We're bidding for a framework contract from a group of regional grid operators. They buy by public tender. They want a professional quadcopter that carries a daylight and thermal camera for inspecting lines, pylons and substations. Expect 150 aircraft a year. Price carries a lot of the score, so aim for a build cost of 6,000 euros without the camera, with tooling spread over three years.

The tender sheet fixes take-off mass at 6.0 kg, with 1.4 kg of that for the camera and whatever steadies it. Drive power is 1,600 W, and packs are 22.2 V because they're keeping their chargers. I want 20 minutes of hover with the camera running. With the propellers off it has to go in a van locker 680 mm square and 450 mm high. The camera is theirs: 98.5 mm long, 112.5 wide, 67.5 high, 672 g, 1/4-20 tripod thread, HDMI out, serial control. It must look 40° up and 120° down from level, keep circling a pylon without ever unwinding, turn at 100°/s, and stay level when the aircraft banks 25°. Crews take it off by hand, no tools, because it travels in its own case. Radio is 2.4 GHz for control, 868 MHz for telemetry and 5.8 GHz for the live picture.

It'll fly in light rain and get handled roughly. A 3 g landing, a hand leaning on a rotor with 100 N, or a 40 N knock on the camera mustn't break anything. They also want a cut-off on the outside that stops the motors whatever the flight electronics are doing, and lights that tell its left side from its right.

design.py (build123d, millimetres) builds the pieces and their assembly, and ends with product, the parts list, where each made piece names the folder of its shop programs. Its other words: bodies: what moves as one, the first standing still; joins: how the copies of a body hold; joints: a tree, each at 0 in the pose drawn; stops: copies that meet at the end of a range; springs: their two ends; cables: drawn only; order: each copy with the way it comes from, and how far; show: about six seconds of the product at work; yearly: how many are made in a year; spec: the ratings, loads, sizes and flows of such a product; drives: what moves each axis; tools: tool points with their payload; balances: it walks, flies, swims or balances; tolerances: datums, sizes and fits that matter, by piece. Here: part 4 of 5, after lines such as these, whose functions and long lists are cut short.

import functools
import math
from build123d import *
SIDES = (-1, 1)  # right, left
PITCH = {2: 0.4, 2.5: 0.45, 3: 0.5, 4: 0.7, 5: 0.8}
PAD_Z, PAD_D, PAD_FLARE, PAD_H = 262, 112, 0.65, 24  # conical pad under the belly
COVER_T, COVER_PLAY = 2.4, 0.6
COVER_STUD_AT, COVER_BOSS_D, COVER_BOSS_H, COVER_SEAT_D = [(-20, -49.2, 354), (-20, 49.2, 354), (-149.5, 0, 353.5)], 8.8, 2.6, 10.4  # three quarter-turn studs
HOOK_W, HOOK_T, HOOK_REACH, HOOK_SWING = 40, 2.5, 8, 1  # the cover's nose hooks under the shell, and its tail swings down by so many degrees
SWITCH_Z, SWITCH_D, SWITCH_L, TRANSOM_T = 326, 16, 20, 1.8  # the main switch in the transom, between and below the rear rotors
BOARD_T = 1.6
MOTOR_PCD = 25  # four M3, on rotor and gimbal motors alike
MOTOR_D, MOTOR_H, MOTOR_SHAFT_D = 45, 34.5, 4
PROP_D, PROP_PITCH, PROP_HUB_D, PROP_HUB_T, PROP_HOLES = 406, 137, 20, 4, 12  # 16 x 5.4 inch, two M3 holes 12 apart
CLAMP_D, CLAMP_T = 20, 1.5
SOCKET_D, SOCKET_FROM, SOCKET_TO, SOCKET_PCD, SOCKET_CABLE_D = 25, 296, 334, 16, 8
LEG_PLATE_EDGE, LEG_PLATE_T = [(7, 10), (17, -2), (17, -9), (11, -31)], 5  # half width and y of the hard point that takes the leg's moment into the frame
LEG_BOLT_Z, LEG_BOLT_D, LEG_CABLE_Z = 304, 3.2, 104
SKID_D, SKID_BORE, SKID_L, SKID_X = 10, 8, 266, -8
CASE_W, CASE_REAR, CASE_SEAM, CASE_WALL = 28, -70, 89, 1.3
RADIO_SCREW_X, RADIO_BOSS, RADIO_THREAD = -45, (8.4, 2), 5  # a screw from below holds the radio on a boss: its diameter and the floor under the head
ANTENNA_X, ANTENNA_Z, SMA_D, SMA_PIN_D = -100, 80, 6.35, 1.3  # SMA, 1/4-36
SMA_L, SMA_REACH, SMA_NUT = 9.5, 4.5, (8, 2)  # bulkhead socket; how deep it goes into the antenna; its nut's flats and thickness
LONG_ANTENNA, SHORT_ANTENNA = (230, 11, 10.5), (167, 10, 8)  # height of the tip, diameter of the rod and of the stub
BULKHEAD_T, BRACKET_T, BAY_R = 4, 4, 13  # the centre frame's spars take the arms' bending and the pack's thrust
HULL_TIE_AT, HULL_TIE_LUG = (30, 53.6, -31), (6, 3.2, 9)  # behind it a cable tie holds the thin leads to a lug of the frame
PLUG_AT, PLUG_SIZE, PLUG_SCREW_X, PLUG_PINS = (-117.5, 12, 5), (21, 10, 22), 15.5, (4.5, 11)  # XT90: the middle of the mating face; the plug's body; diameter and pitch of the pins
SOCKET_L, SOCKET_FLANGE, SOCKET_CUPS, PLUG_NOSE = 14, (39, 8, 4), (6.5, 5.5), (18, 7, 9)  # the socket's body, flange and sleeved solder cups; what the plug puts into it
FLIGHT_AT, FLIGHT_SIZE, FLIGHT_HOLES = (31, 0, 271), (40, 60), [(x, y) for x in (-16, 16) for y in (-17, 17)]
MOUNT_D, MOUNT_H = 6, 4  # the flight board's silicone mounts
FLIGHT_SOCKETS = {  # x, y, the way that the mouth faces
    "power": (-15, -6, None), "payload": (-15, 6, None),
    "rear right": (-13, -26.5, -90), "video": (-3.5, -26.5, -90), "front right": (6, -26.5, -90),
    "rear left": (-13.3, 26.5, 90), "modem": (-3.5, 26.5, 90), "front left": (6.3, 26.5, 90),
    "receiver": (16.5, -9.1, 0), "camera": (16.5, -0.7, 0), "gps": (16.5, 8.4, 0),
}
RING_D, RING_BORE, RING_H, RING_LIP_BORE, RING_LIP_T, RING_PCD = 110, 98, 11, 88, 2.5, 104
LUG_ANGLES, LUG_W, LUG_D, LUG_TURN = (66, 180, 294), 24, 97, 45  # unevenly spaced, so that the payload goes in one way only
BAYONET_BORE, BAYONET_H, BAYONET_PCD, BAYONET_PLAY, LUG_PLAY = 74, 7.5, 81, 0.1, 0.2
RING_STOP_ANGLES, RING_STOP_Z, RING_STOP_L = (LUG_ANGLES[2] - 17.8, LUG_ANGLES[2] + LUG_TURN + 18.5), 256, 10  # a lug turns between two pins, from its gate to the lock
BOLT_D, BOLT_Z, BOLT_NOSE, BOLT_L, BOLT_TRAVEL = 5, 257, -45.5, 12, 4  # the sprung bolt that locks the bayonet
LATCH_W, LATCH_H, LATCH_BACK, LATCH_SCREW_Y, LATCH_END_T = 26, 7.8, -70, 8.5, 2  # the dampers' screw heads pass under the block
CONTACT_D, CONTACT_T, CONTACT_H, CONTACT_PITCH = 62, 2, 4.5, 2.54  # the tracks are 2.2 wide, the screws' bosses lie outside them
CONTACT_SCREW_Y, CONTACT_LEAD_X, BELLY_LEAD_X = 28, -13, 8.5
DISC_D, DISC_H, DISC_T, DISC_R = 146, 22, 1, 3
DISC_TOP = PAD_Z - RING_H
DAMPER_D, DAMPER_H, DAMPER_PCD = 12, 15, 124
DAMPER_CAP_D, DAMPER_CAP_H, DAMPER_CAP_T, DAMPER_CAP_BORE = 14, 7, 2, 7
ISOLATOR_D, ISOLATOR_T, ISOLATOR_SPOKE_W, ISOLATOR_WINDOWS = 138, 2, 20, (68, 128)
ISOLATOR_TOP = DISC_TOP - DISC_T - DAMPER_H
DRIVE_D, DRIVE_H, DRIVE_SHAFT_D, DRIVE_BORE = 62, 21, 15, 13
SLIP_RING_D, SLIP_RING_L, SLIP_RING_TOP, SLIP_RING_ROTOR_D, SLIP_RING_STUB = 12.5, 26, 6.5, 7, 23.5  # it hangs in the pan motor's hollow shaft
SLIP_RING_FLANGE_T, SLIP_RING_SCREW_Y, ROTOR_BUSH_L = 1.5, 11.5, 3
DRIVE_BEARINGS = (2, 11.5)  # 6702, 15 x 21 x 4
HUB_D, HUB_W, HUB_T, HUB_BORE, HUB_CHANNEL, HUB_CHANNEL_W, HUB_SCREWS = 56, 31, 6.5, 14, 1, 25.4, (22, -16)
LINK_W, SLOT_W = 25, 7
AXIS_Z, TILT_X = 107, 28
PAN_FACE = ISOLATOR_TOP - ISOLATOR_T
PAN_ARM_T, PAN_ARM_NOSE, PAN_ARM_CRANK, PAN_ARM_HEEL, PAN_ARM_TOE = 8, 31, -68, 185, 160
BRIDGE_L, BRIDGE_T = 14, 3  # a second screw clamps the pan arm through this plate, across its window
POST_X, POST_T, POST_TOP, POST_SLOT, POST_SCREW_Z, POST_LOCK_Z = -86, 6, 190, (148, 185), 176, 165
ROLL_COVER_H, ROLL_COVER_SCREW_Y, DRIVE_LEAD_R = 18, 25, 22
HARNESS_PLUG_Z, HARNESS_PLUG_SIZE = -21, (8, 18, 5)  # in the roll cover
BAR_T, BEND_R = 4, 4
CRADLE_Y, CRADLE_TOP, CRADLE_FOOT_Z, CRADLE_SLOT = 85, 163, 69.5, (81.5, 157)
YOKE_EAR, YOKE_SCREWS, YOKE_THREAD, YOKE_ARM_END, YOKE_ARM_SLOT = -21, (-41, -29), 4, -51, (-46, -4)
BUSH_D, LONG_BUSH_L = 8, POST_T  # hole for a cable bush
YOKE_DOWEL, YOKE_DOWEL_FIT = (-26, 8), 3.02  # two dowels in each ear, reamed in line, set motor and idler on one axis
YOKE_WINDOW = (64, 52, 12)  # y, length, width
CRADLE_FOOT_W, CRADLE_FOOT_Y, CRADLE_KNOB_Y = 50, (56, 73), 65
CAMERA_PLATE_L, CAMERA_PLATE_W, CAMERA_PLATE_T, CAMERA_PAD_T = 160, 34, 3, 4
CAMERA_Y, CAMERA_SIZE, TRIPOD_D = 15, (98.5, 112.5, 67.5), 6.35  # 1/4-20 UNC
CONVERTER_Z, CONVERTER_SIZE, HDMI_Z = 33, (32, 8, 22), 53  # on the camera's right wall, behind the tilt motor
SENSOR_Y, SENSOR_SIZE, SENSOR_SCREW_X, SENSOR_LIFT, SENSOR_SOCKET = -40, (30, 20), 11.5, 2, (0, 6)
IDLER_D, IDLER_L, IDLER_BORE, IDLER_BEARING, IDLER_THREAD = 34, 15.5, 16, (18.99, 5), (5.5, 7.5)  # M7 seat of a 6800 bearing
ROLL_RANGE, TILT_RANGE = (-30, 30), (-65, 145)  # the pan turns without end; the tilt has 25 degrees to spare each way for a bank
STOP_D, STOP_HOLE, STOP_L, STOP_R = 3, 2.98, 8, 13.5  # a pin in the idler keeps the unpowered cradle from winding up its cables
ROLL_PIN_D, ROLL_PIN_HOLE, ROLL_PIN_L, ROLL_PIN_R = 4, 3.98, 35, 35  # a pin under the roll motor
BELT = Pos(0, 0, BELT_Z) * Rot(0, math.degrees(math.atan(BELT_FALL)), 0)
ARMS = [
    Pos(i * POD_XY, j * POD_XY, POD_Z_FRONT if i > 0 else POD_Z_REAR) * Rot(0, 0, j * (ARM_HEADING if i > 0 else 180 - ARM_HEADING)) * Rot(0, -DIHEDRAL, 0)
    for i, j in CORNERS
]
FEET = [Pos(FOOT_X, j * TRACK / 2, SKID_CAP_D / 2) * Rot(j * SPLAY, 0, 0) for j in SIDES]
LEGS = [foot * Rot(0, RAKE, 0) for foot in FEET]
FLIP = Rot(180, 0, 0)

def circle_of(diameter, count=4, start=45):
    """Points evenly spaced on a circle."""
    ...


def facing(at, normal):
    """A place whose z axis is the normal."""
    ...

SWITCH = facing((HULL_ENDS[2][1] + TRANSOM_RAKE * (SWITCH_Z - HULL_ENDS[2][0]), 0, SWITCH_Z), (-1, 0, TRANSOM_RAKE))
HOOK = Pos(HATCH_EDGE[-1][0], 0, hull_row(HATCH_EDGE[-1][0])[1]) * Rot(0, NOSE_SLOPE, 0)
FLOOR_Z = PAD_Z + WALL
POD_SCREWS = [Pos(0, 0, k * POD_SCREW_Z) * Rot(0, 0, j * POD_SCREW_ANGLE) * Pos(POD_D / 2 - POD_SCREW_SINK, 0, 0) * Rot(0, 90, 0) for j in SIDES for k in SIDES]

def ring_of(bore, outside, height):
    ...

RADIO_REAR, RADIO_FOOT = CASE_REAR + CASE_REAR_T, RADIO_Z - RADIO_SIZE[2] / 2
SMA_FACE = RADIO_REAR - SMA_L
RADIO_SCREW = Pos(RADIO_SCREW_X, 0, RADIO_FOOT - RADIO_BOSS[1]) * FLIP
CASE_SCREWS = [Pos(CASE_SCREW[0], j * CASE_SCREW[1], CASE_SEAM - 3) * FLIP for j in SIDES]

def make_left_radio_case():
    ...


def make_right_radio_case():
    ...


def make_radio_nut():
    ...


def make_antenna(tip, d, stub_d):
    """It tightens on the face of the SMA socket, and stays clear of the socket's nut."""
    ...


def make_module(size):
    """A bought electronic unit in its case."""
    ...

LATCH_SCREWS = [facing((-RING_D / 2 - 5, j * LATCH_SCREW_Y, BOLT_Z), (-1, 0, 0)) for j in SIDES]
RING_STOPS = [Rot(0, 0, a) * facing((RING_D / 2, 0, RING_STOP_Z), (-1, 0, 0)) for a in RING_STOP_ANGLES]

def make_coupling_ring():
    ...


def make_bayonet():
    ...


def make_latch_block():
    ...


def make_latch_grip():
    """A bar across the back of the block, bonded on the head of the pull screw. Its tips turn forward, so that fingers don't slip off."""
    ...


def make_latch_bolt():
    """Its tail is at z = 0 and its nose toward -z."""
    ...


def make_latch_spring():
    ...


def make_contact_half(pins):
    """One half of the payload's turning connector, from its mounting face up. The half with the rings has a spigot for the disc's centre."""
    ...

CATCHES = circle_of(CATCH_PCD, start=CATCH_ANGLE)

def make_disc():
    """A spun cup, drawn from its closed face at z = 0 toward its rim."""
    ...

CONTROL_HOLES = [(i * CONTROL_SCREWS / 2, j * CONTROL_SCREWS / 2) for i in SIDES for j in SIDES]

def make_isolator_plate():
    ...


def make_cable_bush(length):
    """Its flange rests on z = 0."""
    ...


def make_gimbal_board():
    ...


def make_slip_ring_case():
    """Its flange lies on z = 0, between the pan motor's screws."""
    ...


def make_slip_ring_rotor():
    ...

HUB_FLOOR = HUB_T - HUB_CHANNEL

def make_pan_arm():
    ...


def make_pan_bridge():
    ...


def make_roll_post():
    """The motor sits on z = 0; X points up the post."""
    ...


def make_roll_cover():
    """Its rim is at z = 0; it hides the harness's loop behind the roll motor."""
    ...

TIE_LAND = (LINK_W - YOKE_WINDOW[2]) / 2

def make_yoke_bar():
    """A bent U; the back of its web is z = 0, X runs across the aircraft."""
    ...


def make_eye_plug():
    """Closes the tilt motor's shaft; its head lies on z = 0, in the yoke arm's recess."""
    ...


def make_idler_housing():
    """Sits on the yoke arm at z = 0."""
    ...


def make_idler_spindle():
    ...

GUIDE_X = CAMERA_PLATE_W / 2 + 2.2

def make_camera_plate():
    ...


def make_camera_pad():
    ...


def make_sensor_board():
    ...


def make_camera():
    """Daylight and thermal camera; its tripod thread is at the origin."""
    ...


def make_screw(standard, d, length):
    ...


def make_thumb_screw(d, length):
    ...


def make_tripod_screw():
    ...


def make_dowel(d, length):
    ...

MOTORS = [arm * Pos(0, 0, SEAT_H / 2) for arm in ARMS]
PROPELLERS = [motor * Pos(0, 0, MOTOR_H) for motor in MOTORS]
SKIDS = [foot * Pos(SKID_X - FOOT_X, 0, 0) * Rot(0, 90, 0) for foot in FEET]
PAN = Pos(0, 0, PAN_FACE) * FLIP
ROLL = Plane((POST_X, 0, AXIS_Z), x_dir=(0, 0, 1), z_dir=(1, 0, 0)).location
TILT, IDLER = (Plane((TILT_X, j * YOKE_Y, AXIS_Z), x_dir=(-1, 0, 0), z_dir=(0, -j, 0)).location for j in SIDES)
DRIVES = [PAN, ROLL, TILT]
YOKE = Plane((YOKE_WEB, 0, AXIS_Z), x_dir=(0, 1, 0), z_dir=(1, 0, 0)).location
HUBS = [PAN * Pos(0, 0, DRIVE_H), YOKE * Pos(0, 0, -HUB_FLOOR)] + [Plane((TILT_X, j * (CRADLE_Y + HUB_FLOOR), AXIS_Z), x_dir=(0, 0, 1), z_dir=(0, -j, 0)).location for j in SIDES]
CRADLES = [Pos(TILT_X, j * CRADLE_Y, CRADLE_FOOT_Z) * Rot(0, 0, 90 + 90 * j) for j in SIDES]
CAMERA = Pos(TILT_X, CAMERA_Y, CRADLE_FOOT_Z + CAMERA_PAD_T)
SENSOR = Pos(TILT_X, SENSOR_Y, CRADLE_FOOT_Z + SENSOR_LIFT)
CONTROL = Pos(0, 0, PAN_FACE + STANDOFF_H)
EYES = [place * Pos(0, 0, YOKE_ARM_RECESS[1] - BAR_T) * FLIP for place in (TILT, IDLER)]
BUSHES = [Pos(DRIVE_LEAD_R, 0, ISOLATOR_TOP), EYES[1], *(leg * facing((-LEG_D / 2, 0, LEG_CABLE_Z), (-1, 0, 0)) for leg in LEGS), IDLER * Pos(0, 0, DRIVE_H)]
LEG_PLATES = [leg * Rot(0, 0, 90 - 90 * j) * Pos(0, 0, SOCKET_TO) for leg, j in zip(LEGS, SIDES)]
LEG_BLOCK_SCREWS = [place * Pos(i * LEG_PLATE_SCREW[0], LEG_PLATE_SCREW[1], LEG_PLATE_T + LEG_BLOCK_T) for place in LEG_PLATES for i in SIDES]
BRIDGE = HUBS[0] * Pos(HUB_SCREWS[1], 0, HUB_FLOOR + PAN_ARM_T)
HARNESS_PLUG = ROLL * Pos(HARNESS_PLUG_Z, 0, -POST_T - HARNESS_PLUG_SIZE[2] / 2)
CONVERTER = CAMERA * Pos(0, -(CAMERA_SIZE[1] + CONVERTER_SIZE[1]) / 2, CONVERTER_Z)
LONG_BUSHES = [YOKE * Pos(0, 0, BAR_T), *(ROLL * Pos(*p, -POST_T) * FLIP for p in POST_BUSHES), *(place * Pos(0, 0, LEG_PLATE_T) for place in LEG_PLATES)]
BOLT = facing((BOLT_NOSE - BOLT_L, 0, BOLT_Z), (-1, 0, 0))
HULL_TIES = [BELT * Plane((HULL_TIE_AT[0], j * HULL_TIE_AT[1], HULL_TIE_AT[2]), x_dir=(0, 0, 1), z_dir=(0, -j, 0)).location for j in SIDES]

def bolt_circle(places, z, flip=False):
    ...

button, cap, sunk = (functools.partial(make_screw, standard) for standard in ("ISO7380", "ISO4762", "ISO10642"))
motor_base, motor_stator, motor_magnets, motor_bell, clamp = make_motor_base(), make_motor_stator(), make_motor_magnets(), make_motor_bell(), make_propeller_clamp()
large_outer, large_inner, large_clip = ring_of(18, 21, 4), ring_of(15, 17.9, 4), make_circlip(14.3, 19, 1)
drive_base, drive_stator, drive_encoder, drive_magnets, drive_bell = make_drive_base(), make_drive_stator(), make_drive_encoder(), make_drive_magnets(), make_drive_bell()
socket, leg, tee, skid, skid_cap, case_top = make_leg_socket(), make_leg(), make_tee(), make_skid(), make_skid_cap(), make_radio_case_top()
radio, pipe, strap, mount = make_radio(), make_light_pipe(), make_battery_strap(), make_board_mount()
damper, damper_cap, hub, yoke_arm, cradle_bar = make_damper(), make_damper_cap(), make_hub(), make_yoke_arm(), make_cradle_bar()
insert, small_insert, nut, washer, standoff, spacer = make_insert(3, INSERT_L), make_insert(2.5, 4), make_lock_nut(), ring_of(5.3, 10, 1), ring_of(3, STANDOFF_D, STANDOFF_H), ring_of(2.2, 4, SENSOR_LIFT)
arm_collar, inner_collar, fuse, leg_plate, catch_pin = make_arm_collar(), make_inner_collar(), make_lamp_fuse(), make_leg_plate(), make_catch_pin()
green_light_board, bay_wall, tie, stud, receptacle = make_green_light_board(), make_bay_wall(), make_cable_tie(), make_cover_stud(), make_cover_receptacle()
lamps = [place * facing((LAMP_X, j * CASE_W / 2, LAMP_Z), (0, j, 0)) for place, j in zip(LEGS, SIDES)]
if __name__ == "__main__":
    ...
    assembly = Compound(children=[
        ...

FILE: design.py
        *[place * Pos(0, 0, PROP_HUB_T) * clamp for place in PROPELLERS],  # Propeller clamp
        *[place * Pos(0, j * PROP_HOLES / 2, PROP_HUB_T + CLAMP_T) * button(3, 10) for place in PROPELLERS for j in SIDES],  # Propeller screw
        *[place * socket for place in LEGS],  # Leg socket
        *[place * leg_plate for place in LEG_PLATES],  # Leg plate
        *[place * Pos(*p, LEG_PLATE_T) * cap(3, 12) for place in LEG_PLATES for p in circle_of(SOCKET_PCD)],  # Leg socket screw
        *[place * ring_of(4.3, 9, 0.8) for place in LEG_BLOCK_SCREWS],  # Leg plate washer
        *[place * Pos(0, 0, 0.8) * button(4, 16) for place in LEG_BLOCK_SCREWS],  # Leg plate screw
        *[place * leg for place in LEGS],  # Leg
        *[place * facing((SOCKET_D / 2, 0, LEG_BOLT_Z), (1, 0, 0)) * cap(3, 30) for place in LEGS],  # Leg bolt
        *[place * facing((-SOCKET_D / 2, 0, LEG_BOLT_Z), (-1, 0, 0)) * nut for place in LEGS],  # Leg nut
        *[place * tee for place in FEET],  # Tee
        *[place * Pos(0, 0, -SKID_L / 2) * skid for place in SKIDS],  # Skid
        *[place * Rot(a, 0, 0) * Pos(0, 0, -SKID_L / 2) * skid_cap for place in SKIDS for a in (0, 180)],  # Skid cap
        LEGS[0] * make_right_radio_case(),  # Right radio case
        LEGS[1] * make_left_radio_case(),  # Left radio case
        *[place * case_top for place in LEGS],  # Radio case top
        *[place * spot * make_screw("TAPPING", 2.2, 9.5) for place in LEGS for spot in CASE_SCREWS],  # Radio case screw
        LEGS[0] * radio,  # Video transmitter
        LEGS[1] * radio,  # Telemetry modem
        *[place * facing((CASE_REAR, 0, ANTENNA_Z), (-1, 0, 0)) * make_radio_nut() for place in LEGS],  # Radio nut
        *[place * RADIO_SCREW * cap(2.5, 6) for place in LEGS],  # Radio screw
        LEGS[0] * make_antenna(*LONG_ANTENNA),  # Video antenna
        LEGS[1] * make_antenna(*SHORT_ANTENNA),  # Telemetry antenna
        *[place * pipe for place in lamps],  # Yellow light pipe
        Location() * make_coupling_ring(),  # Coupling ring
        *[place * make_dowel(STOP_D, RING_STOP_L) for place in RING_STOPS],  # Bayonet stop
        *[Pos(*p, FLOOR_Z) * button(3, 8) for p in circle_of(RING_PCD)],  # Coupling ring screw
        Pos(0, 0, PAD_Z) * FLIP * make_contact_half(10),  # Contact pins
        Pos(0, 0, DISC_TOP) * make_contact_half(0),  # Contact rings
        *[Pos(0, j * CONTACT_SCREW_Y, z) * turn * button(2.5, 5) for z, turn in ((FLOOR_Z, Location()), (DISC_TOP - DISC_T, FLIP)) for j in SIDES],  # Contact screw
        Location() * make_latch_block(),  # Latch block
        BOLT * make_latch_bolt(),  # Latch bolt
        BOLT * make_latch_spring(),  # Latch spring
        facing((LATCH_BACK - 1, 0, BOLT_Z), (-1, 0, 0)) * cap(3, 20),  # Latch pull
        Location() * make_latch_grip(),  # Latch grip
        *[place * cap(2.5, 10) for place in LATCH_SCREWS],  # Latch screw
        Location() * make_bayonet(),  # Bayonet
        *[Pos(*p, DISC_TOP - DISC_T) * FLIP * button(3, 8) for p in circle_of(BAYONET_PCD)],  # Bayonet screw
        Pos(0, 0, DISC_TOP) * FLIP * make_disc(),  # Disc
        *[Pos(*p, ISOLATOR_TOP) * damper for p in circle_of(DAMPER_PCD)],  # Damper
        *[Pos(*p, DISC_TOP) * button(3, 6) for p in circle_of(DAMPER_PCD)],  # Upper damper screw
        *[Pos(*p, PAN_FACE) * FLIP * damper_cap for p in circle_of(DAMPER_PCD)],  # Damper cap
        *[Pos(*p, PAN_FACE - DAMPER_CAP_T) * FLIP * cap(3, 8) for p in circle_of(DAMPER_PCD)],  # Lower damper screw
        *[Pos(*p, DISC_TOP - DISC_T) * catch_pin for p in CATCHES],  # Catch pin
        *[Pos(*p, DISC_TOP) * button(3, 8) for p in CATCHES],  # Catch screw
        Pos(0, 0, PAN_FACE) * make_isolator_plate(),  # Isolator plate
        *[place * make_cable_bush(ISOLATOR_T) for place in BUSHES],  # Cable bush
        *[place * make_cable_bush(LONG_BUSH_L) for place in LONG_BUSHES],  # Long cable bush
        *[Pos(*p, PAN_FACE) * standoff for p in CONTROL_HOLES],  # Standoff
        CONTROL * make_gimbal_board(),  # Gimbal board
        *[CONTROL * Pos(*p, BOARD_T) * button(3, 6) for p in CONTROL_HOLES],  # Gimbal board screw
        Pos(0, 0, ISOLATOR_TOP) * make_slip_ring_case(),  # Slip ring case
        Pos(0, 0, ISOLATOR_TOP) * make_slip_ring_rotor(),  # Slip ring rotor
        *[Pos(0, j * SLIP_RING_SCREW_Y, ISOLATOR_TOP + SLIP_RING_FLANGE_T) * cap(2, 3) for j in SIDES],  # Slip ring screw
        Pos(0, 0, PAN_FACE - DRIVE_H) * ring_of(SLIP_RING_ROTOR_D - 0.2, DRIVE_BORE + 0.2, ROTOR_BUSH_L),  # Slip ring bush
        *[place * drive_base for place in DRIVES],  # Gimbal motor base
        *[place * drive_stator for place in DRIVES],  # Gimbal motor stator
        *[place * Pos(0, 0, 3.2) * drive_encoder for place in DRIVES],  # Gimbal motor encoder
        *[place * Pos(0, 0, z) * large_outer for place in DRIVES for z in DRIVE_BEARINGS],  # Gimbal bearing outer ring
        *[place * Pos(0, 0, z) * large_inner for place in DRIVES for z in DRIVE_BEARINGS],  # Gimbal bearing inner ring
        *[place * drive_bell for place in DRIVES],  # Gimbal motor bell
        *[place * drive_magnets for place in DRIVES],  # Gimbal motor magnet ring
        *[place * Pos(0, 0, DRIVE_BEARINGS[0] - 1) * large_clip for place in DRIVES],  # Gimbal motor circlip
        *[place * sunk(3, 8) for place in bolt_circle([TILT, IDLER], 0.04 - BAR_T, flip=True)],  # Gimbal motor screw
        *[place * button(3, 6) for place in bolt_circle([PAN], -ISOLATOR_T, flip=True)],  # Pan motor screw
        *[place * button(3, 10) for place in bolt_circle([ROLL], -POST_T, flip=True)],  # Roll motor screw
        *[place * hub for place in HUBS],  # Hub
        *[place * sunk(3, 10) for place in bolt_circle(HUBS, HUB_FLOOR - 0.04)],  # Hub screw
        Location() * make_pan_arm(),  # Pan arm
        BRIDGE * make_pan_bridge(),  # Pan bridge
        BRIDGE * Pos(0, 0, BRIDGE_T) * button(5, 16),  # Pan bridge screw
        facing((POST_X - POST_T, 0, POST_LOCK_Z), (-1, 0, 0)) * button(5, 12),  # Post screw
        HUBS[0] * Pos(HUB_SCREWS[0], 0, HUB_FLOOR + PAN_ARM_T) * make_thumb_screw(5, 14),  # Long thumb screw-1
        facing((POST_X - POST_T, 0, POST_SCREW_Z), (-1, 0, 0)) * make_thumb_screw(5, 14),  # Long thumb screw-2
        ROLL * make_roll_post(),  # Roll post
        ROLL * Pos(-ROLL_PIN_R, 0, -POST_T) * make_dowel(ROLL_PIN_D, ROLL_PIN_L),  # Roll stop pin
        HARNESS_PLUG * make_module(HARNESS_PLUG_SIZE),  # Harness plug
        ROLL * Pos(0, 0, -POST_T) * make_roll_cover(),  # Roll cover
        *[ROLL * Pos(0, j * ROLL_COVER_SCREW_Y, -POST_T - 3) * FLIP * button(3, 8) for j in SIDES],  # Roll cover screw
        YOKE * make_yoke_bar(),  # Yoke bar
        *[place * tie for place in [YOKE * Pos(j * YOKE_WINDOW[0], (LINK_W - TIE_LAND) / 2, 0) for j in SIDES] + HULL_TIES],  # Cable tie
        *[place * Pos(x, 0, HUB_FLOOR + BAR_T) * washer for place in HUBS[1:] for x in HUB_SCREWS],  # Link washer
        *[place * Pos(x, 0, HUB_FLOOR + BAR_T + 1) * button(5, 10) for place in HUBS[1:] for x in HUB_SCREWS],  # Link screw
        *[place * yoke_arm for place in (TILT, IDLER)],  # Yoke arm
        *[place * Pos(TILT_X - YOKE_DOWEL[0], j * YOKE_DOWEL[1], -BAR_T) * make_dowel(STOP_D, 2 * BAR_T) for place in (TILT, IDLER) for j in SIDES],  # Yoke dowel
        EYES[0] * make_eye_plug(),  # Eye plug
        *[place * Pos(TILT_X - x, 0, -BAR_T) * FLIP * button(YOKE_THREAD, 8) for place in (TILT, IDLER) for x in YOKE_SCREWS],  # Yoke screw
        IDLER * make_idler_housing(),  # Idler housing
        IDLER * Pos(0, 0, IDLER_L - 5) * ring_of(13, 19, 5),  # Idler bearing outer ring
        IDLER * Pos(0, 0, IDLER_L - 5) * ring_of(10, 12.9, 5),  # Idler bearing inner ring
        IDLER * make_idler_spindle(),  # Idler spindle
        IDLER * Pos(STOP_R, 0, DRIVE_H - STOP_L) * make_dowel(STOP_D, STOP_L),  # Stop pin
        *[place * cradle_bar for place in CRADLES],  # Cradle bar
        *[place * Pos(i * GUIDE_X, CRADLE_Y - CRADLE_KNOB_Y, BAR_T) * cap(4, 6) for place in CRADLES for i in SIDES],  # Guide screw
        Pos(TILT_X, 0, CRADLE_FOOT_Z - CAMERA_PLATE_T) * make_camera_plate(),  # Camera plate
        *[Pos(TILT_X, j * CRADLE_KNOB_Y, CRADLE_FOOT_Z - CAMERA_PLATE_T) * FLIP * make_thumb_screw(4, 8) for j in SIDES],  # Short thumb screw
        *[SENSOR * Pos(i * SENSOR_SCREW_X, 0, -SENSOR_LIFT) * spacer for i in SIDES],  # Sensor spacer
        SENSOR * make_sensor_board(),  # Sensor board
        *[SENSOR * Pos(i * SENSOR_SCREW_X, 0, BOARD_T) * cap(2, 6) for i in SIDES],  # Sensor screw
        CAMERA * Pos(0, 0, -CAMERA_PAD_T) * make_camera_pad(),  # Camera pad
        CAMERA * make_camera(),  # Camera
        CONVERTER * make_module(CONVERTER_SIZE),  # Video converter
        CAMERA * Pos(0, 0, -CAMERA_PAD_T - CAMERA_PLATE_T) * FLIP * make_tripod_screw(),  # Tripod screw
    ])


# ---------------------------------------------------------------- product


def made(name, material, finish, **more):
    return {name: {"folder": name.lower().replace(" ", "_"), "material": material, "finish": finish, **more}}


def bought(name, what, material, finish, grams, **more):
    return {name: {"bought": what, "material": material, "finish": finish, "grams": grams, **more}}


def standard(what, *names, finish="blackened steel"):
    return {name: {"bought": what, "finish": finish} for name in names}


def thread(d, start, end, male=False, pitch=None):
    return {"male": male, "d": d, "pitch": pitch or PITCH[d], "from": list(start), "to": list(end)}


def bolt_threads(z0, z1):
    return [thread(3, (*p, z0), (*p, z1)) for p in circle_of(MOTOR_PCD)]


ALLOY, STRONG_ALLOY, SHEET, LAMINATE, NYLON = "aluminium 6061-T6", "aluminium 7075-T6", "aluminium 5052-H32", "phenolic laminate", "PA6-GF30"
CARBON, GRAPHITE, ANODISED = "#1d1d1f paint", "#4a4b4d paint", "#2b2b2d anodised"
MOTOR = "brushless outrunner motor 4014, 370 KV, 22.2 V 400 W, with two 684 bearings"
DRIVE = "brushless gimbal motor 5408, 13 mm hollow shaft, 22.2 V 15 W, with encoder and two 6702 bearings"
SLIP_RING = "capsule slip ring 12.5 x 26 mm, 18 ways, 2 A"
SMA_PITCH = 25.4 / 36
RADIO_THREADS = [
    thread(SMA_D, (RADIO_REAR, 0, ANTENNA_Z), (SMA_FACE, 0, ANTENNA_Z), male=True, pitch=SMA_PITCH),
    thread(2.5, (RADIO_SCREW_X, 0, RADIO_FOOT), (RADIO_SCREW_X, 0, RADIO_FOOT + RADIO_THREAD)),
]
ANTENNA_THREADS = [thread(SMA_D, (SMA_FACE + SMA_REACH, 0, ANTENNA_Z), (SMA_FACE, 0, ANTENNA_Z), pitch=SMA_PITCH)]
CONTACT_THREADS = [thread(2.5, (0, j * CONTACT_SCREW_Y, 0), (0, j * CONTACT_SCREW_Y, CONTACT_H)) for j in SIDES]

PIECES = {
    **made("Lower shell", NYLON, CARBON),
    **made("Upper shell", NYLON, GRAPHITE),
    **made("Centre frame", "PA12", CARBON),
    **made("Nose bezel", "PA12", "black plastic"),
    **made("Cover frame", "PA12", "#b9bbbd paint"),
    **made("Front panel", "PA12", "#2b2b2d paint"),
    **made("Rear panel", "PA12", "#2b2b2d paint"),
    **made("Right aerial fairing", "PA12", "#77797b plastic"),
    **made("Left aerial fairing", "PA12", "#77797b plastic"),
    **made("Battery tray", LAMINATE, "black plastic"),
    **made("Equipment deck", LAMINATE, "black plastic"),
    **made("Bay wall", "PA12", "black plastic"),
    **made("Power board", "FR4", "green plastic"),
    **made("Flight board", "FR4", "green plastic"),
    **made("Arm", NYLON, CARBON),
    **made("Arm collar", ALLOY, ANODISED),
    **made("Inner collar", ALLOY, ANODISED),
    **made("Pod", "PA12", "#2b2b2d paint"),
    **made("Red light window", "PC", "#e0322b plastic", folder="light_window"),
    **made("Green light window", "PC", "#5fc832 plastic", folder="light_window"),
    **made("Motor seat", ALLOY, "aluminium"),
    **made("Red light board", "FR4", "green plastic", folder="light_board"),
    **made("Green light board", "FR4", "green plastic"),
    **made("Pod cap", "PA12", "black plastic"),
    **made("Propeller clamp", SHEET, ANODISED),
    **made("Leg socket", ALLOY, ANODISED),
    **made("Leg plate", STRONG_ALLOY, ANODISED),
    **made("Leg", STRONG_ALLOY, "#262628 anodised"),
    **made("Tee", "PA12", "black plastic"),
    **made("Right radio case", "PA12", "#2e2e30 plastic"),
    **made("Left radio case", "PA12", "#2e2e30 plastic"),
    **made("Radio case top", "PA12", "#2e2e30 plastic"),
    **made("Coupling ring", ALLOY, "aluminium"),
    **made("Latch block", "PA12", "black plastic"),
    **made("Latch grip", "PA12", "black plastic"),
    **made("Latch bolt", "stainless steel 303", "stainless steel"),
    **made("Latch spring", "stainless steel 304", "stainless steel"),
    **made("Bayonet", ALLOY, ANODISED),
    **made("Disc", SHEET, ANODISED),
    **made("Damper cap", "acetal (POM)", "black plastic"),
    **made("Catch pin", ALLOY, ANODISED),
    **made("Isolator plate", SHEET, ANODISED),
    **made("Gimbal board", "FR4", "green plastic"),
    **made("Hub", ALLOY, ANODISED),
    **made("Pan arm", ALLOY, ANODISED),
    **made("Pan bridge", SHEET, ANODISED),
    **made("Roll post", ALLOY, ANODISED),
    **made("Roll cover", "PA12", "black plastic"),
    **made("Yoke bar", SHEET, ANODISED),
    **made("Yoke arm", ALLOY, ANODISED),
    **made("Idler housing", ALLOY, ANODISED),
    **made("Idler spindle", ALLOY, "aluminium"),
    **made("Cradle bar", SHEET, ANODISED),
    **made("Camera plate", SHEET, ANODISED),
    **made("Camera pad", "acetal (POM)", "black plastic"),
    **made("Sensor board", "FR4", "green plastic"),
    **bought("Battery", "lithium polymer battery 6S 22.2 V 16.6 Ah, with protection board, thermistor, lifting loop and two 10 AWG silicone leads", "plastic", "#30353c plastic", 1900),
    **bought("Battery plug", "XT90-S anti-spark plug, 90 A", "gilded brass in a plastic carrier", "yellow plastic", 9),
    **bought("Battery socket", "XT90 panel connector, 90 A", "gilded brass in a plastic carrier", "yellow plastic", 12, threads=[thread(3, (i * PLUG_SCREW_X, 0, -BRACKET_T), (i * PLUG_SCREW_X, 0, -BRACKET_T - SOCKET_FLANGE[2])) for i in SIDES]),
    **bought("Battery pad", "firm self-adhesive EPDM foam pad 60 x 18 x 1.5", "foam", "black foam", 0.3),
    **bought("Battery strap", "hook-and-loop strap 20 x 350", "fabric", "black fabric", 6),
    **bought("Power switch", "solid-state battery switch 6S 100 A, soft start, with a lead for its button", "aluminium", "black paint", 25),
    **bought("Main button", "sealed latching push button 16 mm, 24 V 2 A, IP67", "PA6", "red plastic", 6, threads=[thread(SWITCH_D, (0, 0, 0), (0, 0, 6 - SWITCH_L), male=True, pitch=1)]),
    **bought("Main button nut", "panel nut M16 x 1", "PA6", "black plastic", 0.5, threads=[thread(SWITCH_D, (0, 0, 0), (0, 0, -3), pitch=1)]),
    **bought("Cover gasket", "extra-soft self-adhesive EPDM foam tape 2.5 x 2, closed cells, 10 kPa at 25 % (ASTM D1056 2A0)", "foam", "black foam", 0.4),
    **bought("Cover stud", "self-ejecting quarter-turn stud 3.2 x 8, slotted head", "stainless steel", "stainless steel", 0.8),
    **bought("Cover receptacle", "heat-set quarter-turn receptacle 5.5 x 6, with a spring wire of 25 N", "brass", "brass", 0.7),
    **bought("Stud retainer", "rubber retaining washer for a 3.2 stud", "rubber", "black rubber", 0.02),
    **bought("Compass", "three-axis compass module, I2C, 5 V 0.01 W", "FR4", "green plastic", 1.5),
    **bought("Lamp fuse", "wire-ended fuse 0.5 A 125 V, sleeved", "plastic", "green plastic", 0.2),
    **bought("Board mount", "silicone bobbin mount 6 x 4, M2.5 stud and socket", "silicone", "blue rubber", 0.5, threads=[thread(2.5, (0, 0, 0), (0, 0, -3), male=True), thread(2.5, (0, 0, MOUNT_H), (0, 0, MOUNT_H - 3))]),
    **bought("GPS receiver", "GNSS receiver with patch antenna and a latching socket, 5 V 0.3 W", "ABS", "black plastic", 22),
    **bought("Control receiver", "12-channel 2.4 GHz receiver with fail-safe, 5 V 0.4 W", "ABS", "black plastic", 12),
    **bought("Pilot camera", "14 mm board camera, 5 V 0.5 W", "ABS", "black plastic", 4),
    **bought("Nose dome", "clear lens dome 14 mm", "acrylic", "clear", 0.4),
    **bought("Speed controller", "brushless speed controller 6S 40 A, with bullet plugs", "plastic", "#202a3c plastic", 24),
    **bought("Motor base", MOTOR, "aluminium", "black paint", 13, threads=bolt_threads(0, 4)),
    **bought("Motor stator", MOTOR, "copper", "copper", 84),
    **bought("Motor bearing outer ring", MOTOR, "steel", "steel", 0.7),
    **bought("Motor bearing inner ring", MOTOR, "steel", "steel", 0.3),
    **bought("Motor bell", MOTOR, "aluminium", "chrome", 16, threads=[thread(3, (0, j * PROP_HOLES / 2, MOTOR_H), (0, j * PROP_HOLES / 2, MOTOR_H - 6)) for j in SIDES]),
    **bought("Motor magnet ring", MOTOR, "steel", "blackened steel", 35),
    **bought("Motor circlip", MOTOR, "steel", "blackened steel", 0.1),
    **bought("Anticlockwise propeller", "carbon propeller 16 x 5.4 CCW", "carbon fibre", "#2f2f31 plastic", 25),
    **bought("Clockwise propeller", "carbon propeller 16 x 5.4 CW", "carbon fibre", "#2f2f31 plastic", 25),
    **bought("Skid", "carbon tube 10 x 8", "carbon fibre", "#262628 plastic", 12),
    **bought("Skid cap", "rubber end cap for 10 mm tube", "rubber", "black rubber", 2.5),
    **bought("Video transmitter", "5.8 GHz video transmitter, 12 V 2 W, bulkhead SMA, M2.5 mounting hole", "aluminium", "aluminium", 22, threads=RADIO_THREADS),
    **bought("Telemetry modem", "868 MHz telemetry modem, 5 V 0.8 W, bulkhead SMA, M2.5 mounting hole", "aluminium", "aluminium", 20, threads=RADIO_THREADS),
    **bought("Radio nut", "SMA bulkhead nut 1/4-36 with a toothed face", "brass", "blackened steel", 0.4, threads=[thread(SMA_D, (0, 0, 0), (0, 0, SMA_NUT[1]), pitch=SMA_PITCH)]),
    **bought("Video antenna", "right-angle rod antenna 5.8 GHz, SMA", "TPE", "black plastic", 16, threads=ANTENNA_THREADS),
    **bought("Telemetry antenna", "right-angle rod antenna 868 MHz, SMA", "TPE", "black plastic", 11, threads=ANTENNA_THREADS),
    **bought("Yellow light pipe", "light pipe 3 mm, yellow", "PC", "yellow plastic", 0.1),
    **bought("Contact pins", "concentric spring-pin connector, 10 ways at 2.54 mm, 3 A", "gilded brass in a plastic carrier", "black plastic", 10, threads=CONTACT_THREADS),
    **bought("Contact rings", "concentric ring target for spring pins, 10 ways at 2.54 mm, 3 A", "gilded brass in a plastic carrier", "brass", 10, threads=CONTACT_THREADS),
    **bought("Damper", "silicone bobbin mount 12 x 15, two M3 sockets", "silicone", "black rubber", 3, threads=[thread(3, (0, 0, 0), (0, 0, 5.5)), thread(3, (0, 0, DAMPER_H), (0, 0, DAMPER_H - 5.5))]),
    **bought("Cable bush", "push-in rubber grommet 8 x 2", "rubber", "black rubber", 0.1),
    **bought("Long cable bush", "push-in rubber grommet 8 x 6", "rubber", "black rubber", 0.15),
    **bought("Cable tie", "cable tie 2.5 x 100", "PA6", "black plastic", 0.1, flexible=True),
    **bought("Slip ring case", SLIP_RING, "PC", "black plastic", 6),
    **bought("Slip ring rotor", SLIP_RING, "PC", "brass", 3),
    **bought("Slip ring bush", "rubber bush 13 x 7 x 3", "rubber", "black rubber", 0.35),
    **bought("Harness plug", "latching wire-to-wire plug and socket, 18 ways, 2 A", "PA6", "white plastic", 1.5),
    **bought("Eye plug", "push-in rubber blanking plug for an 8 mm hole", "rubber", "black rubber", 0.3),
    **bought("Gimbal motor base", DRIVE, "aluminium", "aluminium", 22, threads=bolt_threads(0, 4.8)),
    **bought("Gimbal motor stator", DRIVE, "copper", "copper", 70),
    **bought("Gimbal motor encoder", DRIVE, "FR4", "green plastic", 3),
    **bought("Gimbal bearing outer ring", DRIVE, "steel", "steel", 3.5),
    **bought("Gimbal bearing inner ring", DRIVE, "steel", "steel", 2),
    **bought("Gimbal motor bell", DRIVE, "aluminium", "aluminium", 28, threads=bolt_threads(DRIVE_H, 16.2)),
    **bought("Gimbal motor magnet ring", DRIVE, "steel", "steel", 25),
    **bought("Gimbal motor circlip", DRIVE, "steel", "blackened steel", 0.8),
    **bought("Long thumb screw", "knurled thumb screw M5 x 14, with a locking patch", "aluminium", "black paint", 5, threads=[thread(5, (0, 0, 0), (0, 0, -14), male=True)]),

    **bought("Short thumb screw", "knurled thumb screw M4 x 8, with a locking patch", "aluminium", "black paint", 4.5, threads=[thread(4, (0, 0, 0), (0, 0, -8), male=True)]),
    **bought("Sensor spacer", "nylon spacer 4 x 2.2 x 2", "PA6", "white plastic", 0.02),
    **bought("Camera", "daylight and thermal camera, 24 V 8 W, HDMI and serial control", "aluminium", "#232325 paint", 672, threads=[thread(TRIPOD_D, (0, 0, 0), (0, 0, 6.5), pitch=1.27)]),
    **bought("Video converter", "HDMI to composite video converter, 7 to 26 V 1.5 W, with ribbon lead, supply and serial line passed through", "aluminium", "black paint", 10),
    **bought("Tripod screw", "camera screw 1/4-20 x 12", "stainless steel", "stainless steel", 6, threads=[thread(TRIPOD_D, (0, 0, 0), (0, 0, -12), male=True, pitch=1.27)]),
    **standard("INSERT M3x5", "Insert", finish="brass"),
    **standard("INSERT M2.5x4", "Small insert", finish="brass"),
    **standard("ISO7380 M2.5x4", "Flight board screw"),
    **standard("ISO7380 M2.5x5", "Contact screw", finish="stainless steel"),
    **standard("ISO7380 M2.5x6", "Pod screw", finish="stainless steel"),
    **standard("ISO7380 M3x6", "Motor screw", "Plate screw", "Collar screw", "Power board screw", "Upper damper screw", "Gimbal board screw", "Pan motor screw", "Arm screw"),
    **standard("ISO7380 M3x8", "Tray screw", "Battery socket screw"),
    **standard("ISO7380 M3x8", "Coupling ring screw", "Bayonet screw", "Catch screw", "Roll cover screw", finish="stainless steel"),
    **standard("ISO7380 M3x10", "Propeller screw", "Roll motor screw"),
    **standard("ISO4762 M3x16", "Seat screw"),
    **standard("ISO7380 M4x8", "Yoke screw"),
    **standard("ISO7380 M4x16", "Leg plate screw", finish="stainless steel"),
    **standard("ISO7380 M5x10", "Link screw"),
    **standard("ISO7380 M5x12", "Post screw"),
    **standard("ISO7380 M5x16", "Pan bridge screw"),
    **standard("ISO4762 M2x3", "Slip ring screw"),
    **standard("ISO4762 M2x6", "Sensor screw"),
    **standard("ISO4762 M2.5x6", "Radio screw", finish="stainless steel"),
    **standard("ISO4762 M2.5x10", "Pod cap screw", "Latch screw", finish="stainless steel"),
    **standard("ISO4762 M3x8", "Lower damper screw", finish="stainless steel"),
    **standard("ISO4762 M3x12", "Leg socket screw", finish="stainless steel"),
    **standard("ISO4762 M3x20", "Latch pull"),
    **standard("ISO4762 M3x30", "Leg bolt", finish="stainless steel"),
    **standard("ISO4762 M4x6", "Guide screw", finish="stainless steel"),
    **standard("ISO10642 M3x10", "Hub screw"),
    **standard("ISO10642 M3x8", "Gimbal motor screw", finish="stainless steel"),
    **standard("TAPPING 2.2x9.5", "Radio case screw", finish="stainless steel"),
    **standard("ISO10511 M3", "Leg nut"),
    **standard("ISO7089 M5", "Link washer"),
    **standard("ISO7089 M4", "Leg plate washer", finish="stainless steel"),
    **standard("ISO7089 M3", "Tray washer"),
    **standard("ISO2338 4x35", "Roll stop pin", finish="stainless steel"),
    **standard("ISO2338 3x10", "Bayonet stop", finish="stainless steel"),
    **standard("ISO2338 3x8", "Stop pin", "Yoke dowel", finish="stainless steel"),
    **standard("STANDOFF M3x6", "Standoff", finish="stainless steel"),
    **standard("BEARING 6800", "Idler bearing outer ring", "Idler bearing inner ring", finish="steel"),
}


def each(name, *numbers):
    return [f"{name}-{n}" for n in numbers]


def share(name, count, k):
    """The k-th set of count copies."""
    return each(name, *range(count * k + 1, count * (k + 1) + 1))


def point(place, *p):
    return [round(v, 3) for v in (place * Pos(*p)).position]


def way(place, *v):
    return [round(c, 5) for c in (place * Pos(*v)).position - place.position]


def put(copies, side, travel=30, place=Location()):
    return {"put": [copies] if isinstance(copies, str) else copies, "from": way(place, *side), "travel": travel}


def first(*copies):
    return {"put": list(copies)}


def motor_fixed(k):
    return share("Motor base", 1, k) + share("Motor stator", 1, k) + share("Motor bearing outer ring", 2, k)


def motor_turning(k):
    return share("Motor bell", 1, k) + share("Motor magnet ring", 1, k) + share("Motor bearing inner ring", 2, k) + share("Motor circlip", 1, k)


def drive_fixed(k):
    return share("Gimbal motor base", 1, k) + share("Gimbal motor stator", 1, k) + share("Gimbal motor encoder", 1, k) + share("Gimbal bearing outer ring", 2, k)


def drive_turning(k):
    return share("Gimbal motor bell", 1, k) + share("Gimbal motor magnet ring", 1, k) + share("Gimbal bearing inner ring", 2, k) + share("Gimbal motor circlip", 1, k)


UP, DOWN, FORE, AFT, LEFT, RIGHT = (0, 0, 1), (0, 0, -1), (1, 0, 0), (-1, 0, 0), (0, 1, 0), (0, -1, 0)
ROTORS = ["front right rotor", "front left rotor", "rear left rotor", "rear right rotor"]
BLADES = ["Anticlockwise propeller-1", "Clockwise propeller-1", "Anticlockwise propeller-2", "Clockwise propeller-2"]
WINDOWS = [each("Green light window", 1, 2), each("Red light window", 1, 2), each("Red light window", 3, 4), each("Green light window", 3, 4)]
LIGHTS = ["Green light board-1", "Red light board-1", "Red light board-2", "Green light board-2"]
CASES, RADIOS, ANTENNAS = ["Right radio case-1", "Left radio case-1"], ["Video transmitter-1", "Telemetry modem-1"], ["Video antenna-1", "Telemetry antenna-1"]
FAIRINGS = ["Right aerial fairing-1", "Left aerial fairing-1"]
ARM_INSERTS, RECEPTACLES = each("Insert", 11, 12, 13, 14), share("Cover receptacle", 3, 0)
PIPES = [[f"Yellow light pipe-{k + 1}"] for k in range(2)]

BODIES = {
    "airframe": ["Lower shell-1"],
    **{name: motor_turning(k) + [BLADES[k]] + share("Propeller clamp", 1, k) + share("Propeller screw", 2, k) for k, name in enumerate(ROTORS)},
    "latch": ["Latch bolt-1", "Latch pull-1", "Latch grip-1"],
    "pan link": [
        *drive_turning(0), "Slip ring rotor-1", "Slip ring bush-1", "Hub-1", *share("Hub screw", 4, 0), "Pan arm-1", *each("Long thumb screw", 1, 2),
        "Pan bridge-1", "Pan bridge screw-1", "Post screw-1", "Roll stop pin-1", "Harness plug-1",
        "Roll post-1", *each("Long cable bush", 2, 3), "Roll cover-1", *each("Roll cover screw", 1, 2), *share("Roll motor screw", 4, 0), *drive_fixed(1),
    ],
    "roll link": [
        *drive_turning(1), "Hub-2", *share("Hub screw", 4, 1), "Yoke bar-1", *each("Link washer", 1, 2), *each("Link screw", 1, 2), *each("Yoke arm", 1, 2),
        *share("Yoke screw", 4, 0), *share("Gimbal motor screw", 8, 0), *drive_fixed(2), "Idler housing-1", "Idler bearing outer ring-1",
        "Cable bush-2", "Long cable bush-1", *each("Cable tie", 1, 2), *share("Yoke dowel", 4, 0), "Eye plug-1",
    ],
    "tilt link": [
        *drive_turning(2), "Idler bearing inner ring-1", "Idler spindle-1", "Cable bush-5", "Stop pin-1", *each("Hub", 3, 4), *share("Hub screw", 8, 1), *each("Cradle bar", 1, 2),
        *each("Link washer", 3, 4, 5, 6), *each("Link screw", 3, 4, 5, 6), *share("Guide screw", 4, 0), "Camera plate-1", *each("Short thumb screw", 1, 2),
        *each("Sensor spacer", 1, 2), "Sensor board-1", *each("Sensor screw", 1, 2), "Camera pad-1", "Camera-1", "Video converter-1", "Tripod screw-1",
    ],
}

# Nylon is abraded, flamed and primed before it is bonded with toughened epoxy, which is not listed
# Every screw in metal, the latch's pull too but not the slip ring's, is set with threadlocker, which is not listed
JOINS = [
    *[["Upper shell-1", copy, "glue"] for copy in ("Lower shell-1", "Centre frame-1")],
    *[[copy, "Cover frame-1", "glue"] for copy in ("Front panel-1", "Rear panel-1", "Cover gasket-1")],
    ["GPS receiver-1", "Equipment deck-1", "glue"],
    ["Battery plug-1", "Battery socket-1", "press"],
    *[[copy, "Centre frame-1", "tie"] for copy in each("Cable tie", 3, 4)],
    *[[copy, "Lower shell-1", "glue"] for copy in ("Centre frame-1", *FAIRINGS, "Nose bezel-1")],
    *[[copy, "Centre frame-1", "glue"] for copy in share("Arm", 4, 0)],
    *[[copy, "Nose bezel-1", "glue"] for copy in ("Pilot camera-1", "Nose dome-1")],
    *[[f"{name}-{n}", f"Arm-{n}", "glue"] for name in ("Arm collar", "Inner collar") for n in range(1, 5)],
    *[[copy, "Centre frame-1", "glue"] for copy in ("Control receiver-1", "Power switch-1", *each("Leg plate", 1, 2), *each("Battery pad", 1, 2))],
    ["Compass-1", CASES[1], "glue"],
    ["Video converter-1", "Camera-1", "glue"],
    ["Harness plug-1", "Roll post-1", "glue"],
    *[[copy, "Centre frame-1", "press"] for copy in share("Insert", 6, 0) + ARM_INSERTS],
    *[[copy, "Lower shell-1", "press"] for copy in each("Insert", 7, 8, 9, 10) + share("Small insert", 4, 0)],
    *[[copy, "Upper shell-1", "press"] for copy in RECEPTACLES],
    *[[f"Cover stud-{n}", f"{name}-{n}", how] for name, how in (("Cover receptacle", "snap"), ("Stud retainer", "press")) for n in (1, 2, 3)],
    *[[copy, "Cover frame-1", "glue"] for copy in share("Stud retainer", 3, 0)],
    *[[strap, held, how] for strap in each("Battery strap", 1, 2) for held, how in (("Battery-1", "tie"), ("Battery tray-1", "glue"))],
    *[[copy, f"Pod-{k + 1}", "glue"] for k in range(4) for copy in WINDOWS[k]],
    *[[f"{name}-{n}", f"Motor seat-{n}", "glue"] for name in ("Speed controller", "Lamp fuse") for n in range(1, 5)],
    *[[copy, f"Leg-{k + 1}", "glue"] for k in range(2) for copy in (f"Tee-{k + 1}", CASES[k])],
    *[[f"Skid-{n}", f"Tee-{n}", "glue"] for n in (1, 2)],
    *[[copy, f"Skid-{k + 1}", "press"] for k in range(2) for copy in share("Skid cap", 2, k)],
    *[[copy, CASES[k], "glue"] for k in range(2) for copy in PIPES[k]],
    *[[copy, "Isolator plate-1", "press"] for copy in share("Standoff", 4, 0)],
    ["Cable bush-1", "Isolator plate-1", "press"],
    ["Cable bush-2", "Yoke arm-2", "press"],
    *[[f"Cable bush-{n + 2}", f"Leg-{n}", "press"] for n in (1, 2)],
    ["Cable bush-5", "Idler spindle-1", "press"],
    *[[f"Long cable bush-{n + 3}", f"Leg plate-{n}", "press"] for n in (1, 2)],
    ["Eye plug-1", "Yoke arm-1", "press"],
    ["Long cable bush-1", "Yoke bar-1", "press"],
    *[[copy, "Roll post-1", "press"] for copy in each("Long cable bush", 2, 3)],
    *[[copy, "Yoke bar-1", "tie"] for copy in each("Cable tie", 1, 2)],
    *[["Slip ring bush-1", copy, "press"] for copy in ("Slip ring rotor-1", "Gimbal motor bell-1")],
    ["Latch grip-1", "Latch pull-1", "glue"],
    *[[copy, "Coupling ring-1", "press"] for copy in each("Bayonet stop", 1, 2)],
    *[[copy, "Yoke bar-1", "press"] for copy in share("Yoke dowel", 4, 0)],
    ["Roll stop pin-1", "Roll post-1", "press"],
    ["Stop pin-1", "Idler spindle-1", "press"],
    ["Idler bearing outer ring-1", "Idler housing-1", "press"],
    ["Idler bearing inner ring-1", "Idler spindle-1", "press"],
]

JOINTS = [
    *[{"name": name, "type": "hinge", "on": "airframe", "moves": name, "at": point(MOTORS[k], 0, 0, 12), "axis": way(MOTORS[k], *UP)} for k, name in enumerate(ROTORS)],
    {"name": "pan", "type": "hinge", "on": "airframe", "moves": "pan link", "at": point(PAN, 0, 0, 9), "axis": UP},
    {"name": "camera roll", "type": "hinge", "on": "pan link", "moves": "roll link", "at": point(ROLL, 0, 0, 9), "axis": FORE, "range": ROLL_RANGE},
    {"name": "camera tilt", "type": "hinge", "on": "roll link", "moves": "tilt link", "at": point(TILT, 0, 0, 9), "axis": LEFT, "range": TILT_RANGE},
    {"name": "latch", "type": "slide", "on": "airframe", "moves": "latch", "at": point(BOLT, 0, 0, -8), "axis": AFT, "range": [0, BOLT_TRAVEL]},
]


def pod_steps(k):
    arm, n = ARMS[k], k + 1
    inside = [{"put": [copy], "path": [way(arm, 0, -12 * j, 0), way(arm, 0, 0, -60)]} for copy, j in zip(WINDOWS[k], (1, -1))]
    return [
        {"group": f"seat {n}", "steps": [first(f"Motor seat-{n}"), put([f"Speed controller-{n}", f"Lamp fuse-{n}"], DOWN, 30, arm)]},
        {"group": f"pod {n}", "steps": [
            first(f"Pod-{n}"), *inside, put(f"@seat {n}", AFT, 70, arm),
            *[put(copy, UP, 15, arm * spot) for copy, spot in zip(share("Pod screw", 4, k), POD_SCREWS)],
            put(motor_fixed(k) + motor_turning(k), UP, 45, arm), put(share("Motor screw", 4, k), DOWN, 55, arm),
            put(LIGHTS[k], DOWN, 40, arm), put(f"Pod cap-{n}", DOWN, 40, arm), put(share("Pod cap screw", 2, k), DOWN, 45, arm),
        ]},
        put(f"Inner collar-{n}", FORE, 70, arm), put(f"Collar screw-{n}", UP, 15, arm), put(f"Arm collar-{n}", FORE, 30, arm),
        put(f"@pod {n}", FORE, 80, arm), put(share("Seat screw", 2, k), DOWN, 25, arm),
    ]


def leg_steps(k):
    leg, n = LEGS[k], k + 1
    return [
        {"group": f"radio {n}", "steps": [
            first(CASES[k]), {"put": [RADIOS[k]], "path": [way(leg, SMA_L + 0.5, 0, 0), way(leg, 0, 0, 40)]},
            put(f"Radio nut-{n}", AFT, 12, leg), put(f"Radio screw-{n}", DOWN, 20, leg), put(ANTENNAS[k], AFT, 15, leg),
            put(PIPES[k], (0, SIDES[k], 0), 12, leg), *[put("Compass-1", UP, 25, leg)] * k,
        ]},
        {"group": f"leg {n}", "steps": [
            first(f"Leg-{n}"), put(f"@radio {n}", DOWN, 100, leg), put(f"Cable bush-{n + 2}", AFT, 15, leg), put(f"Radio case top-{n}", UP, 250, leg),
            put(share("Radio case screw", 2, k), DOWN, 55, leg), put(f"Tee-{n}", DOWN, 45, leg), put(f"Skid-{n}", FORE, 110),
            put(f"Skid cap-{2 * k + 1}", AFT), put(f"Skid cap-{2 * k + 2}", FORE),
        ]},
        put(f"@leg {n}", DOWN, 60, leg), put(f"Leg bolt-{n}", FORE, 40, leg), put(f"Leg nut-{n}", AFT, 12, leg),
    ]


def hub_steps(k):
    return [put(f"Hub-{k + 1}", UP, 15, HUBS[k]), put(share("Hub screw", 4, k), UP, 20, HUBS[k])]


def link_steps(k, link):
    return [put(link, UP, 15, HUBS[k]), put(share("Link washer", 2, k - 1), UP, 15, HUBS[k]), put(share("Link screw", 2, k - 1), UP, 20, HUBS[k])]


PAYLOAD_STEPS = [
    {"group": "disc", "steps": [
        first("Disc-1"), put("Bayonet-1", UP), put(share("Bayonet screw", 4, 0), DOWN, 35), put("Contact rings-1", UP), put(each("Contact screw", 3, 4), DOWN, 35),
    ]},
    {"group": "roll drive", "steps": [
        first("Roll post-1"), put(drive_fixed(1) + drive_turning(1), FORE), put(share("Roll motor screw", 4, 0), AFT), put("Roll stop pin-1", FORE, 45),
        *hub_steps(1), *link_steps(1, "Yoke bar-1"), put(each("Yoke dowel", 1, 2), RIGHT, 12), put(each("Yoke dowel", 3, 4), LEFT, 12),
        put("Long cable bush-1", FORE), put(each("Long cable bush", 2, 3), AFT), put("Harness plug-1", AFT), put("Roll cover-1", AFT), put(each("Roll cover screw", 1, 2), AFT),
    ]},
    {"group": "tilt drive", "steps": [
        first("Yoke arm-1"), put(drive_fixed(2) + drive_turning(2), LEFT), put(share("Gimbal motor screw", 4, 0), RIGHT), put("Eye plug-1", RIGHT), *hub_steps(2), *link_steps(2, "Cradle bar-1"),
        put(each("Guide screw", 1, 2), UP, 12),
    ]},
    {"group": "idler", "steps": [
        first("Idler housing-1"), put(["Idler bearing outer ring-1", "Idler bearing inner ring-1"], RIGHT), put("Idler spindle-1", RIGHT), put(["Stop pin-1", "Cable bush-5"], RIGHT, 15),
        put("Yoke arm-2", LEFT), put("Cable bush-2", LEFT), put(share("Gimbal motor screw", 4, 1), LEFT), *hub_steps(3), *link_steps(3, "Cradle bar-2"), put(each("Guide screw", 3, 4), UP, 12),
    ]},
    {"group": "camera plate", "steps": [first("Camera plate-1"), put(each("Sensor spacer", 1, 2), UP), put("Sensor board-1", UP), put(each("Sensor screw", 1, 2), UP)]},
    {"group": "camera", "steps": [first("Camera-1"), put("Video converter-1", RIGHT)]},
    {"group": "payload", "steps": [
        first("Isolator plate-1"), put("Cable bush-1", UP), put(share("Standoff", 4, 0), DOWN), put(drive_fixed(0) + drive_turning(0), DOWN), put(share("Pan motor screw", 4, 0), UP),
        put(["Slip ring case-1", "Slip ring rotor-1"], UP), put(each("Slip ring screw", 1, 2), UP), put("Slip ring bush-1", DOWN), put("Gimbal board-1", UP), put(share("Gimbal board screw", 4, 0), UP),
        put(share("Damper", 4, 0), UP), put(share("Damper cap", 4, 0), DOWN), put(share("Lower damper screw", 4, 0), DOWN), put("@disc", UP), put(share("Upper damper screw", 4, 0), UP),
        put(share("Catch pin", 4, 0), DOWN), put(share("Catch screw", 4, 0), UP),
        *hub_steps(0), put("Pan arm-1", DOWN), put("Long thumb screw-1", DOWN), put("Pan bridge-1", DOWN), put("Pan bridge screw-1", DOWN),
        put("@roll drive", AFT, 40), put("Post screw-1", AFT), put("Long thumb screw-2", AFT),
        put("@tilt drive", RIGHT, 60), put(each("Yoke screw", 1, 2), RIGHT), put("@idler", LEFT, 60), put(each("Yoke screw", 3, 4), LEFT),
        {"put": each("Cable tie", 1, 2), "in_place": "tied"},
        put("@camera plate", DOWN), put(each("Short thumb screw", 1, 2), DOWN), put("Camera pad-1", UP), put("@camera", FORE, 100), put("Tripod screw-1", DOWN),
    ]},
    {"put": ["@payload"], "turn": {"at": [0, 0, DISC_TOP], "axis": UP, "angle": LUG_TURN}, "from": DOWN, "travel": 20},
    # In use the latch stays on the ring: the lug's ramp pushes the bolt back, and the grip frees it. Here it is fitted after the payload
    {"group": "latch", "steps": [first("Latch block-1"), put("Latch spring-1", FORE), put("Latch bolt-1", FORE), put("Latch grip-1", AFT), put("Latch pull-1", AFT)]},
    put("@latch", AFT), put(each("Latch screw", 1, 2), AFT),
]

# The battery socket's leads are soldered and sleeved on the bench, with the frame. Every other lead is laid, plugged in and tied while the hull is open,
# before the tray and the bay walls cover them. The pack goes in last, and is plugged in with the main button off
ORDER = [
    first("Lower shell-1"),
    put(each("Insert", 7, 8, 9, 10) + share("Small insert", 4, 0), UP, 70), put("Nose bezel-1", FORE),
    put("Main button-1", UP, 30, SWITCH), put("Main button nut-1", DOWN, 25, SWITCH),
    {"group": "frame", "steps": [
        first("Centre frame-1"), put(share("Insert", 6, 0), UP, 70, BELT), *[put(copy, DOWN, 15, arm) for copy, arm in zip(ARM_INSERTS, ARMS)],
        put("Battery socket-1", LEFT, 30), put(each("Battery socket screw", 1, 2), RIGHT, 15), put("Power switch-1", AFT, 40, BELT),
        put("Battery pad-1", AFT, 15, BELT), put("Battery pad-2", FORE, 15, BELT),
        *[step for k, leg in enumerate(LEGS) for step in (put(f"Leg plate-{k + 1}", DOWN, 40, leg), put(share("Leg plate washer", 2, k), UP, 15, leg), put(share("Leg plate screw", 2, k), UP, 25, leg))],
    ]},
    put("@frame", UP, 70),
    {"group": "ring", "steps": [first("Coupling ring-1"), *[put(f"Bayonet stop-{k + 1}", DOWN, 15, place) for k, place in enumerate(RING_STOPS)]]},
    put("@ring", DOWN), put(share("Coupling ring screw", 4, 0), UP, 80), put("Contact pins-1", DOWN), put(each("Contact screw", 1, 2), UP, 80),
    *[step for k, leg in enumerate(LEGS) for step in (put(f"Leg socket-{k + 1}", DOWN, 50, leg), put(share("Leg socket screw", 4, k), UP, 40, leg), put(f"Long cable bush-{k + 4}", UP, 25, leg))],
    *[put(copy, (0, j, -1)) for copy, j in zip(FAIRINGS, SIDES)],
    {"put": ["Pilot camera-1"], "path": [[-8, 0, 0], [0, 0, 60]]}, put("Nose dome-1", FORE), put("Control receiver-1", UP, 40, BELT),
    put("Power board-1", UP, 80), put(share("Power board screw", 4, 0), UP, 80),
    put(share("Board mount", 4, 0), UP, 80), put("Flight board-1", UP, 80), put(share("Flight board screw", 4, 0), UP, 80),
    *[step for k, arm in enumerate(ARMS) for step in (put(f"Arm-{k + 1}", FORE, 80, arm), put(f"Arm screw-{k + 1}", DOWN, 15, arm))],
    *[step for k in range(4) for step in pod_steps(k)],
    *[step for k in range(2) for step in leg_steps(k)],
    {"put": each("Cable tie", 3, 4), "in_place": "tied"},
    put("Equipment deck-1", UP, 40, BELT), put(each("Plate screw", 1, 2), UP, 40, BELT), put("GPS receiver-1", UP, 40, BELT),
    put("Battery tray-1", UP, 60, BELT), put(each("Bay wall", 1, 2), UP, 60, BELT), put(share("Tray washer", 4, 0), UP, 60, BELT), put(share("Tray screw", 4, 0), UP, 60, BELT),
    put("Upper shell-1", UP, 60), put(RECEPTACLES, UP),
    *PAYLOAD_STEPS,
    *[put(copies, UP, 20, arm) for k, arm in enumerate(ARMS) for copies in (BLADES[k], f"Propeller clamp-{k + 1}", share("Propeller screw", 2, k))],
    put("Battery-1", UP, 100, BELT), {"put": each("Battery strap", 1, 2), "in_place": "tied"}, {"put": ["Battery plug-1"], "path": [[0, -PLUG_NOSE[2] - 1, 0], way(BELT, 0, 0, 30)]},
    {"group": "cover", "steps": [first("Cover frame-1"), put(["Front panel-1", "Rear panel-1"], UP), put("Cover gasket-1", DOWN), put(share("Stud retainer", 3, 0), DOWN)]},
    {"put": ["@cover"], "turn": {"at": point(HOOK, HOOK_REACH, 0, -COVER_T), "axis": LEFT, "angle": HOOK_SWING}, "path": [way(HOOK, -HOOK_REACH - 1, 0, 0.5), [0, 0, 50]]},
    # In use the studs stay in the cover: a quarter turn lets each spring up clear of the shell, and its retainer keeps it. Here they are fitted last
    *[{"put": [f"Cover stud-{k + 1}"], "turn": {"at": list(at), "axis": UP, "angle": -90}, "from": UP, "travel": 15} for k, at in enumerate(COVER_STUD_AT)],
]


def lead(d, colour, *runs):
    """A cable through corners that are rounded to a little over three diameters. Each run is (body, place, corners)."""
    corners = [(body, (place * Pos(*p)).position) for body, place, points in runs for p in points]
    spans = [b[1] - a[1] for a, b in zip(corners, corners[1:])]
    need = [0, *(3.3 * d * math.tan(math.radians(a.get_angle(b)) / 2) for a, b in zip(spans, spans[1:])), 0]
    fits = [min(1, (span.length - 0.5) / max(a + b, 0.01)) for span, a, b in zip(spans, need, need[1:])]
    through = [(*corners[0], spans[0])]
    for k in range(1, len(spans)):
        body, at = corners[k]
        reach = max(need[k] * min(fits[k - 1], fits[k]), 0.25)
        through += [(body, at - spans[k - 1].normalized() * reach, spans[k - 1]), (body, at + spans[k].normalized() * reach, spans[k])]
    through.append((*corners[-1], spans[-1]))
    return {"d": d, "finish": f"{colour} rubber", "through": [[body, [round(v, 2) for v in at], [round(v, 3) for v in along.normalized()]] for body, at, along in through]}


def fixed(*points, place=Location()):
    return ("airframe", place, points)


def from_socket(board, socket, reach, way=0, height=1):
    """Out of a side socket, so far from its middle."""
    x, y, angle = socket
    return fixed((3, way, 0), (reach, way, 0), place=board * Pos(x, y, BOARD_T + height) * Rot(0, 0, angle))


def from_flight_board(name, reach=9, way=0):
    return from_socket(Pos(FLIGHT_AT), FLIGHT_SOCKETS[name], reach, way, 2)


def backward(run):
    return (*run[:2], run[2][::-1])


def through_tie(j, x, below, above):
    """Up through the cable tie behind a bay wall."""
    y = HULL_TIE_AT[1] - HULL_TIE_LUG[1] - 1.7
    return fixed(*[(HULL_TIE_AT[0] + x, j * y, HULL_TIE_AT[2] + z) for z in (-below, above)], place=BELT)
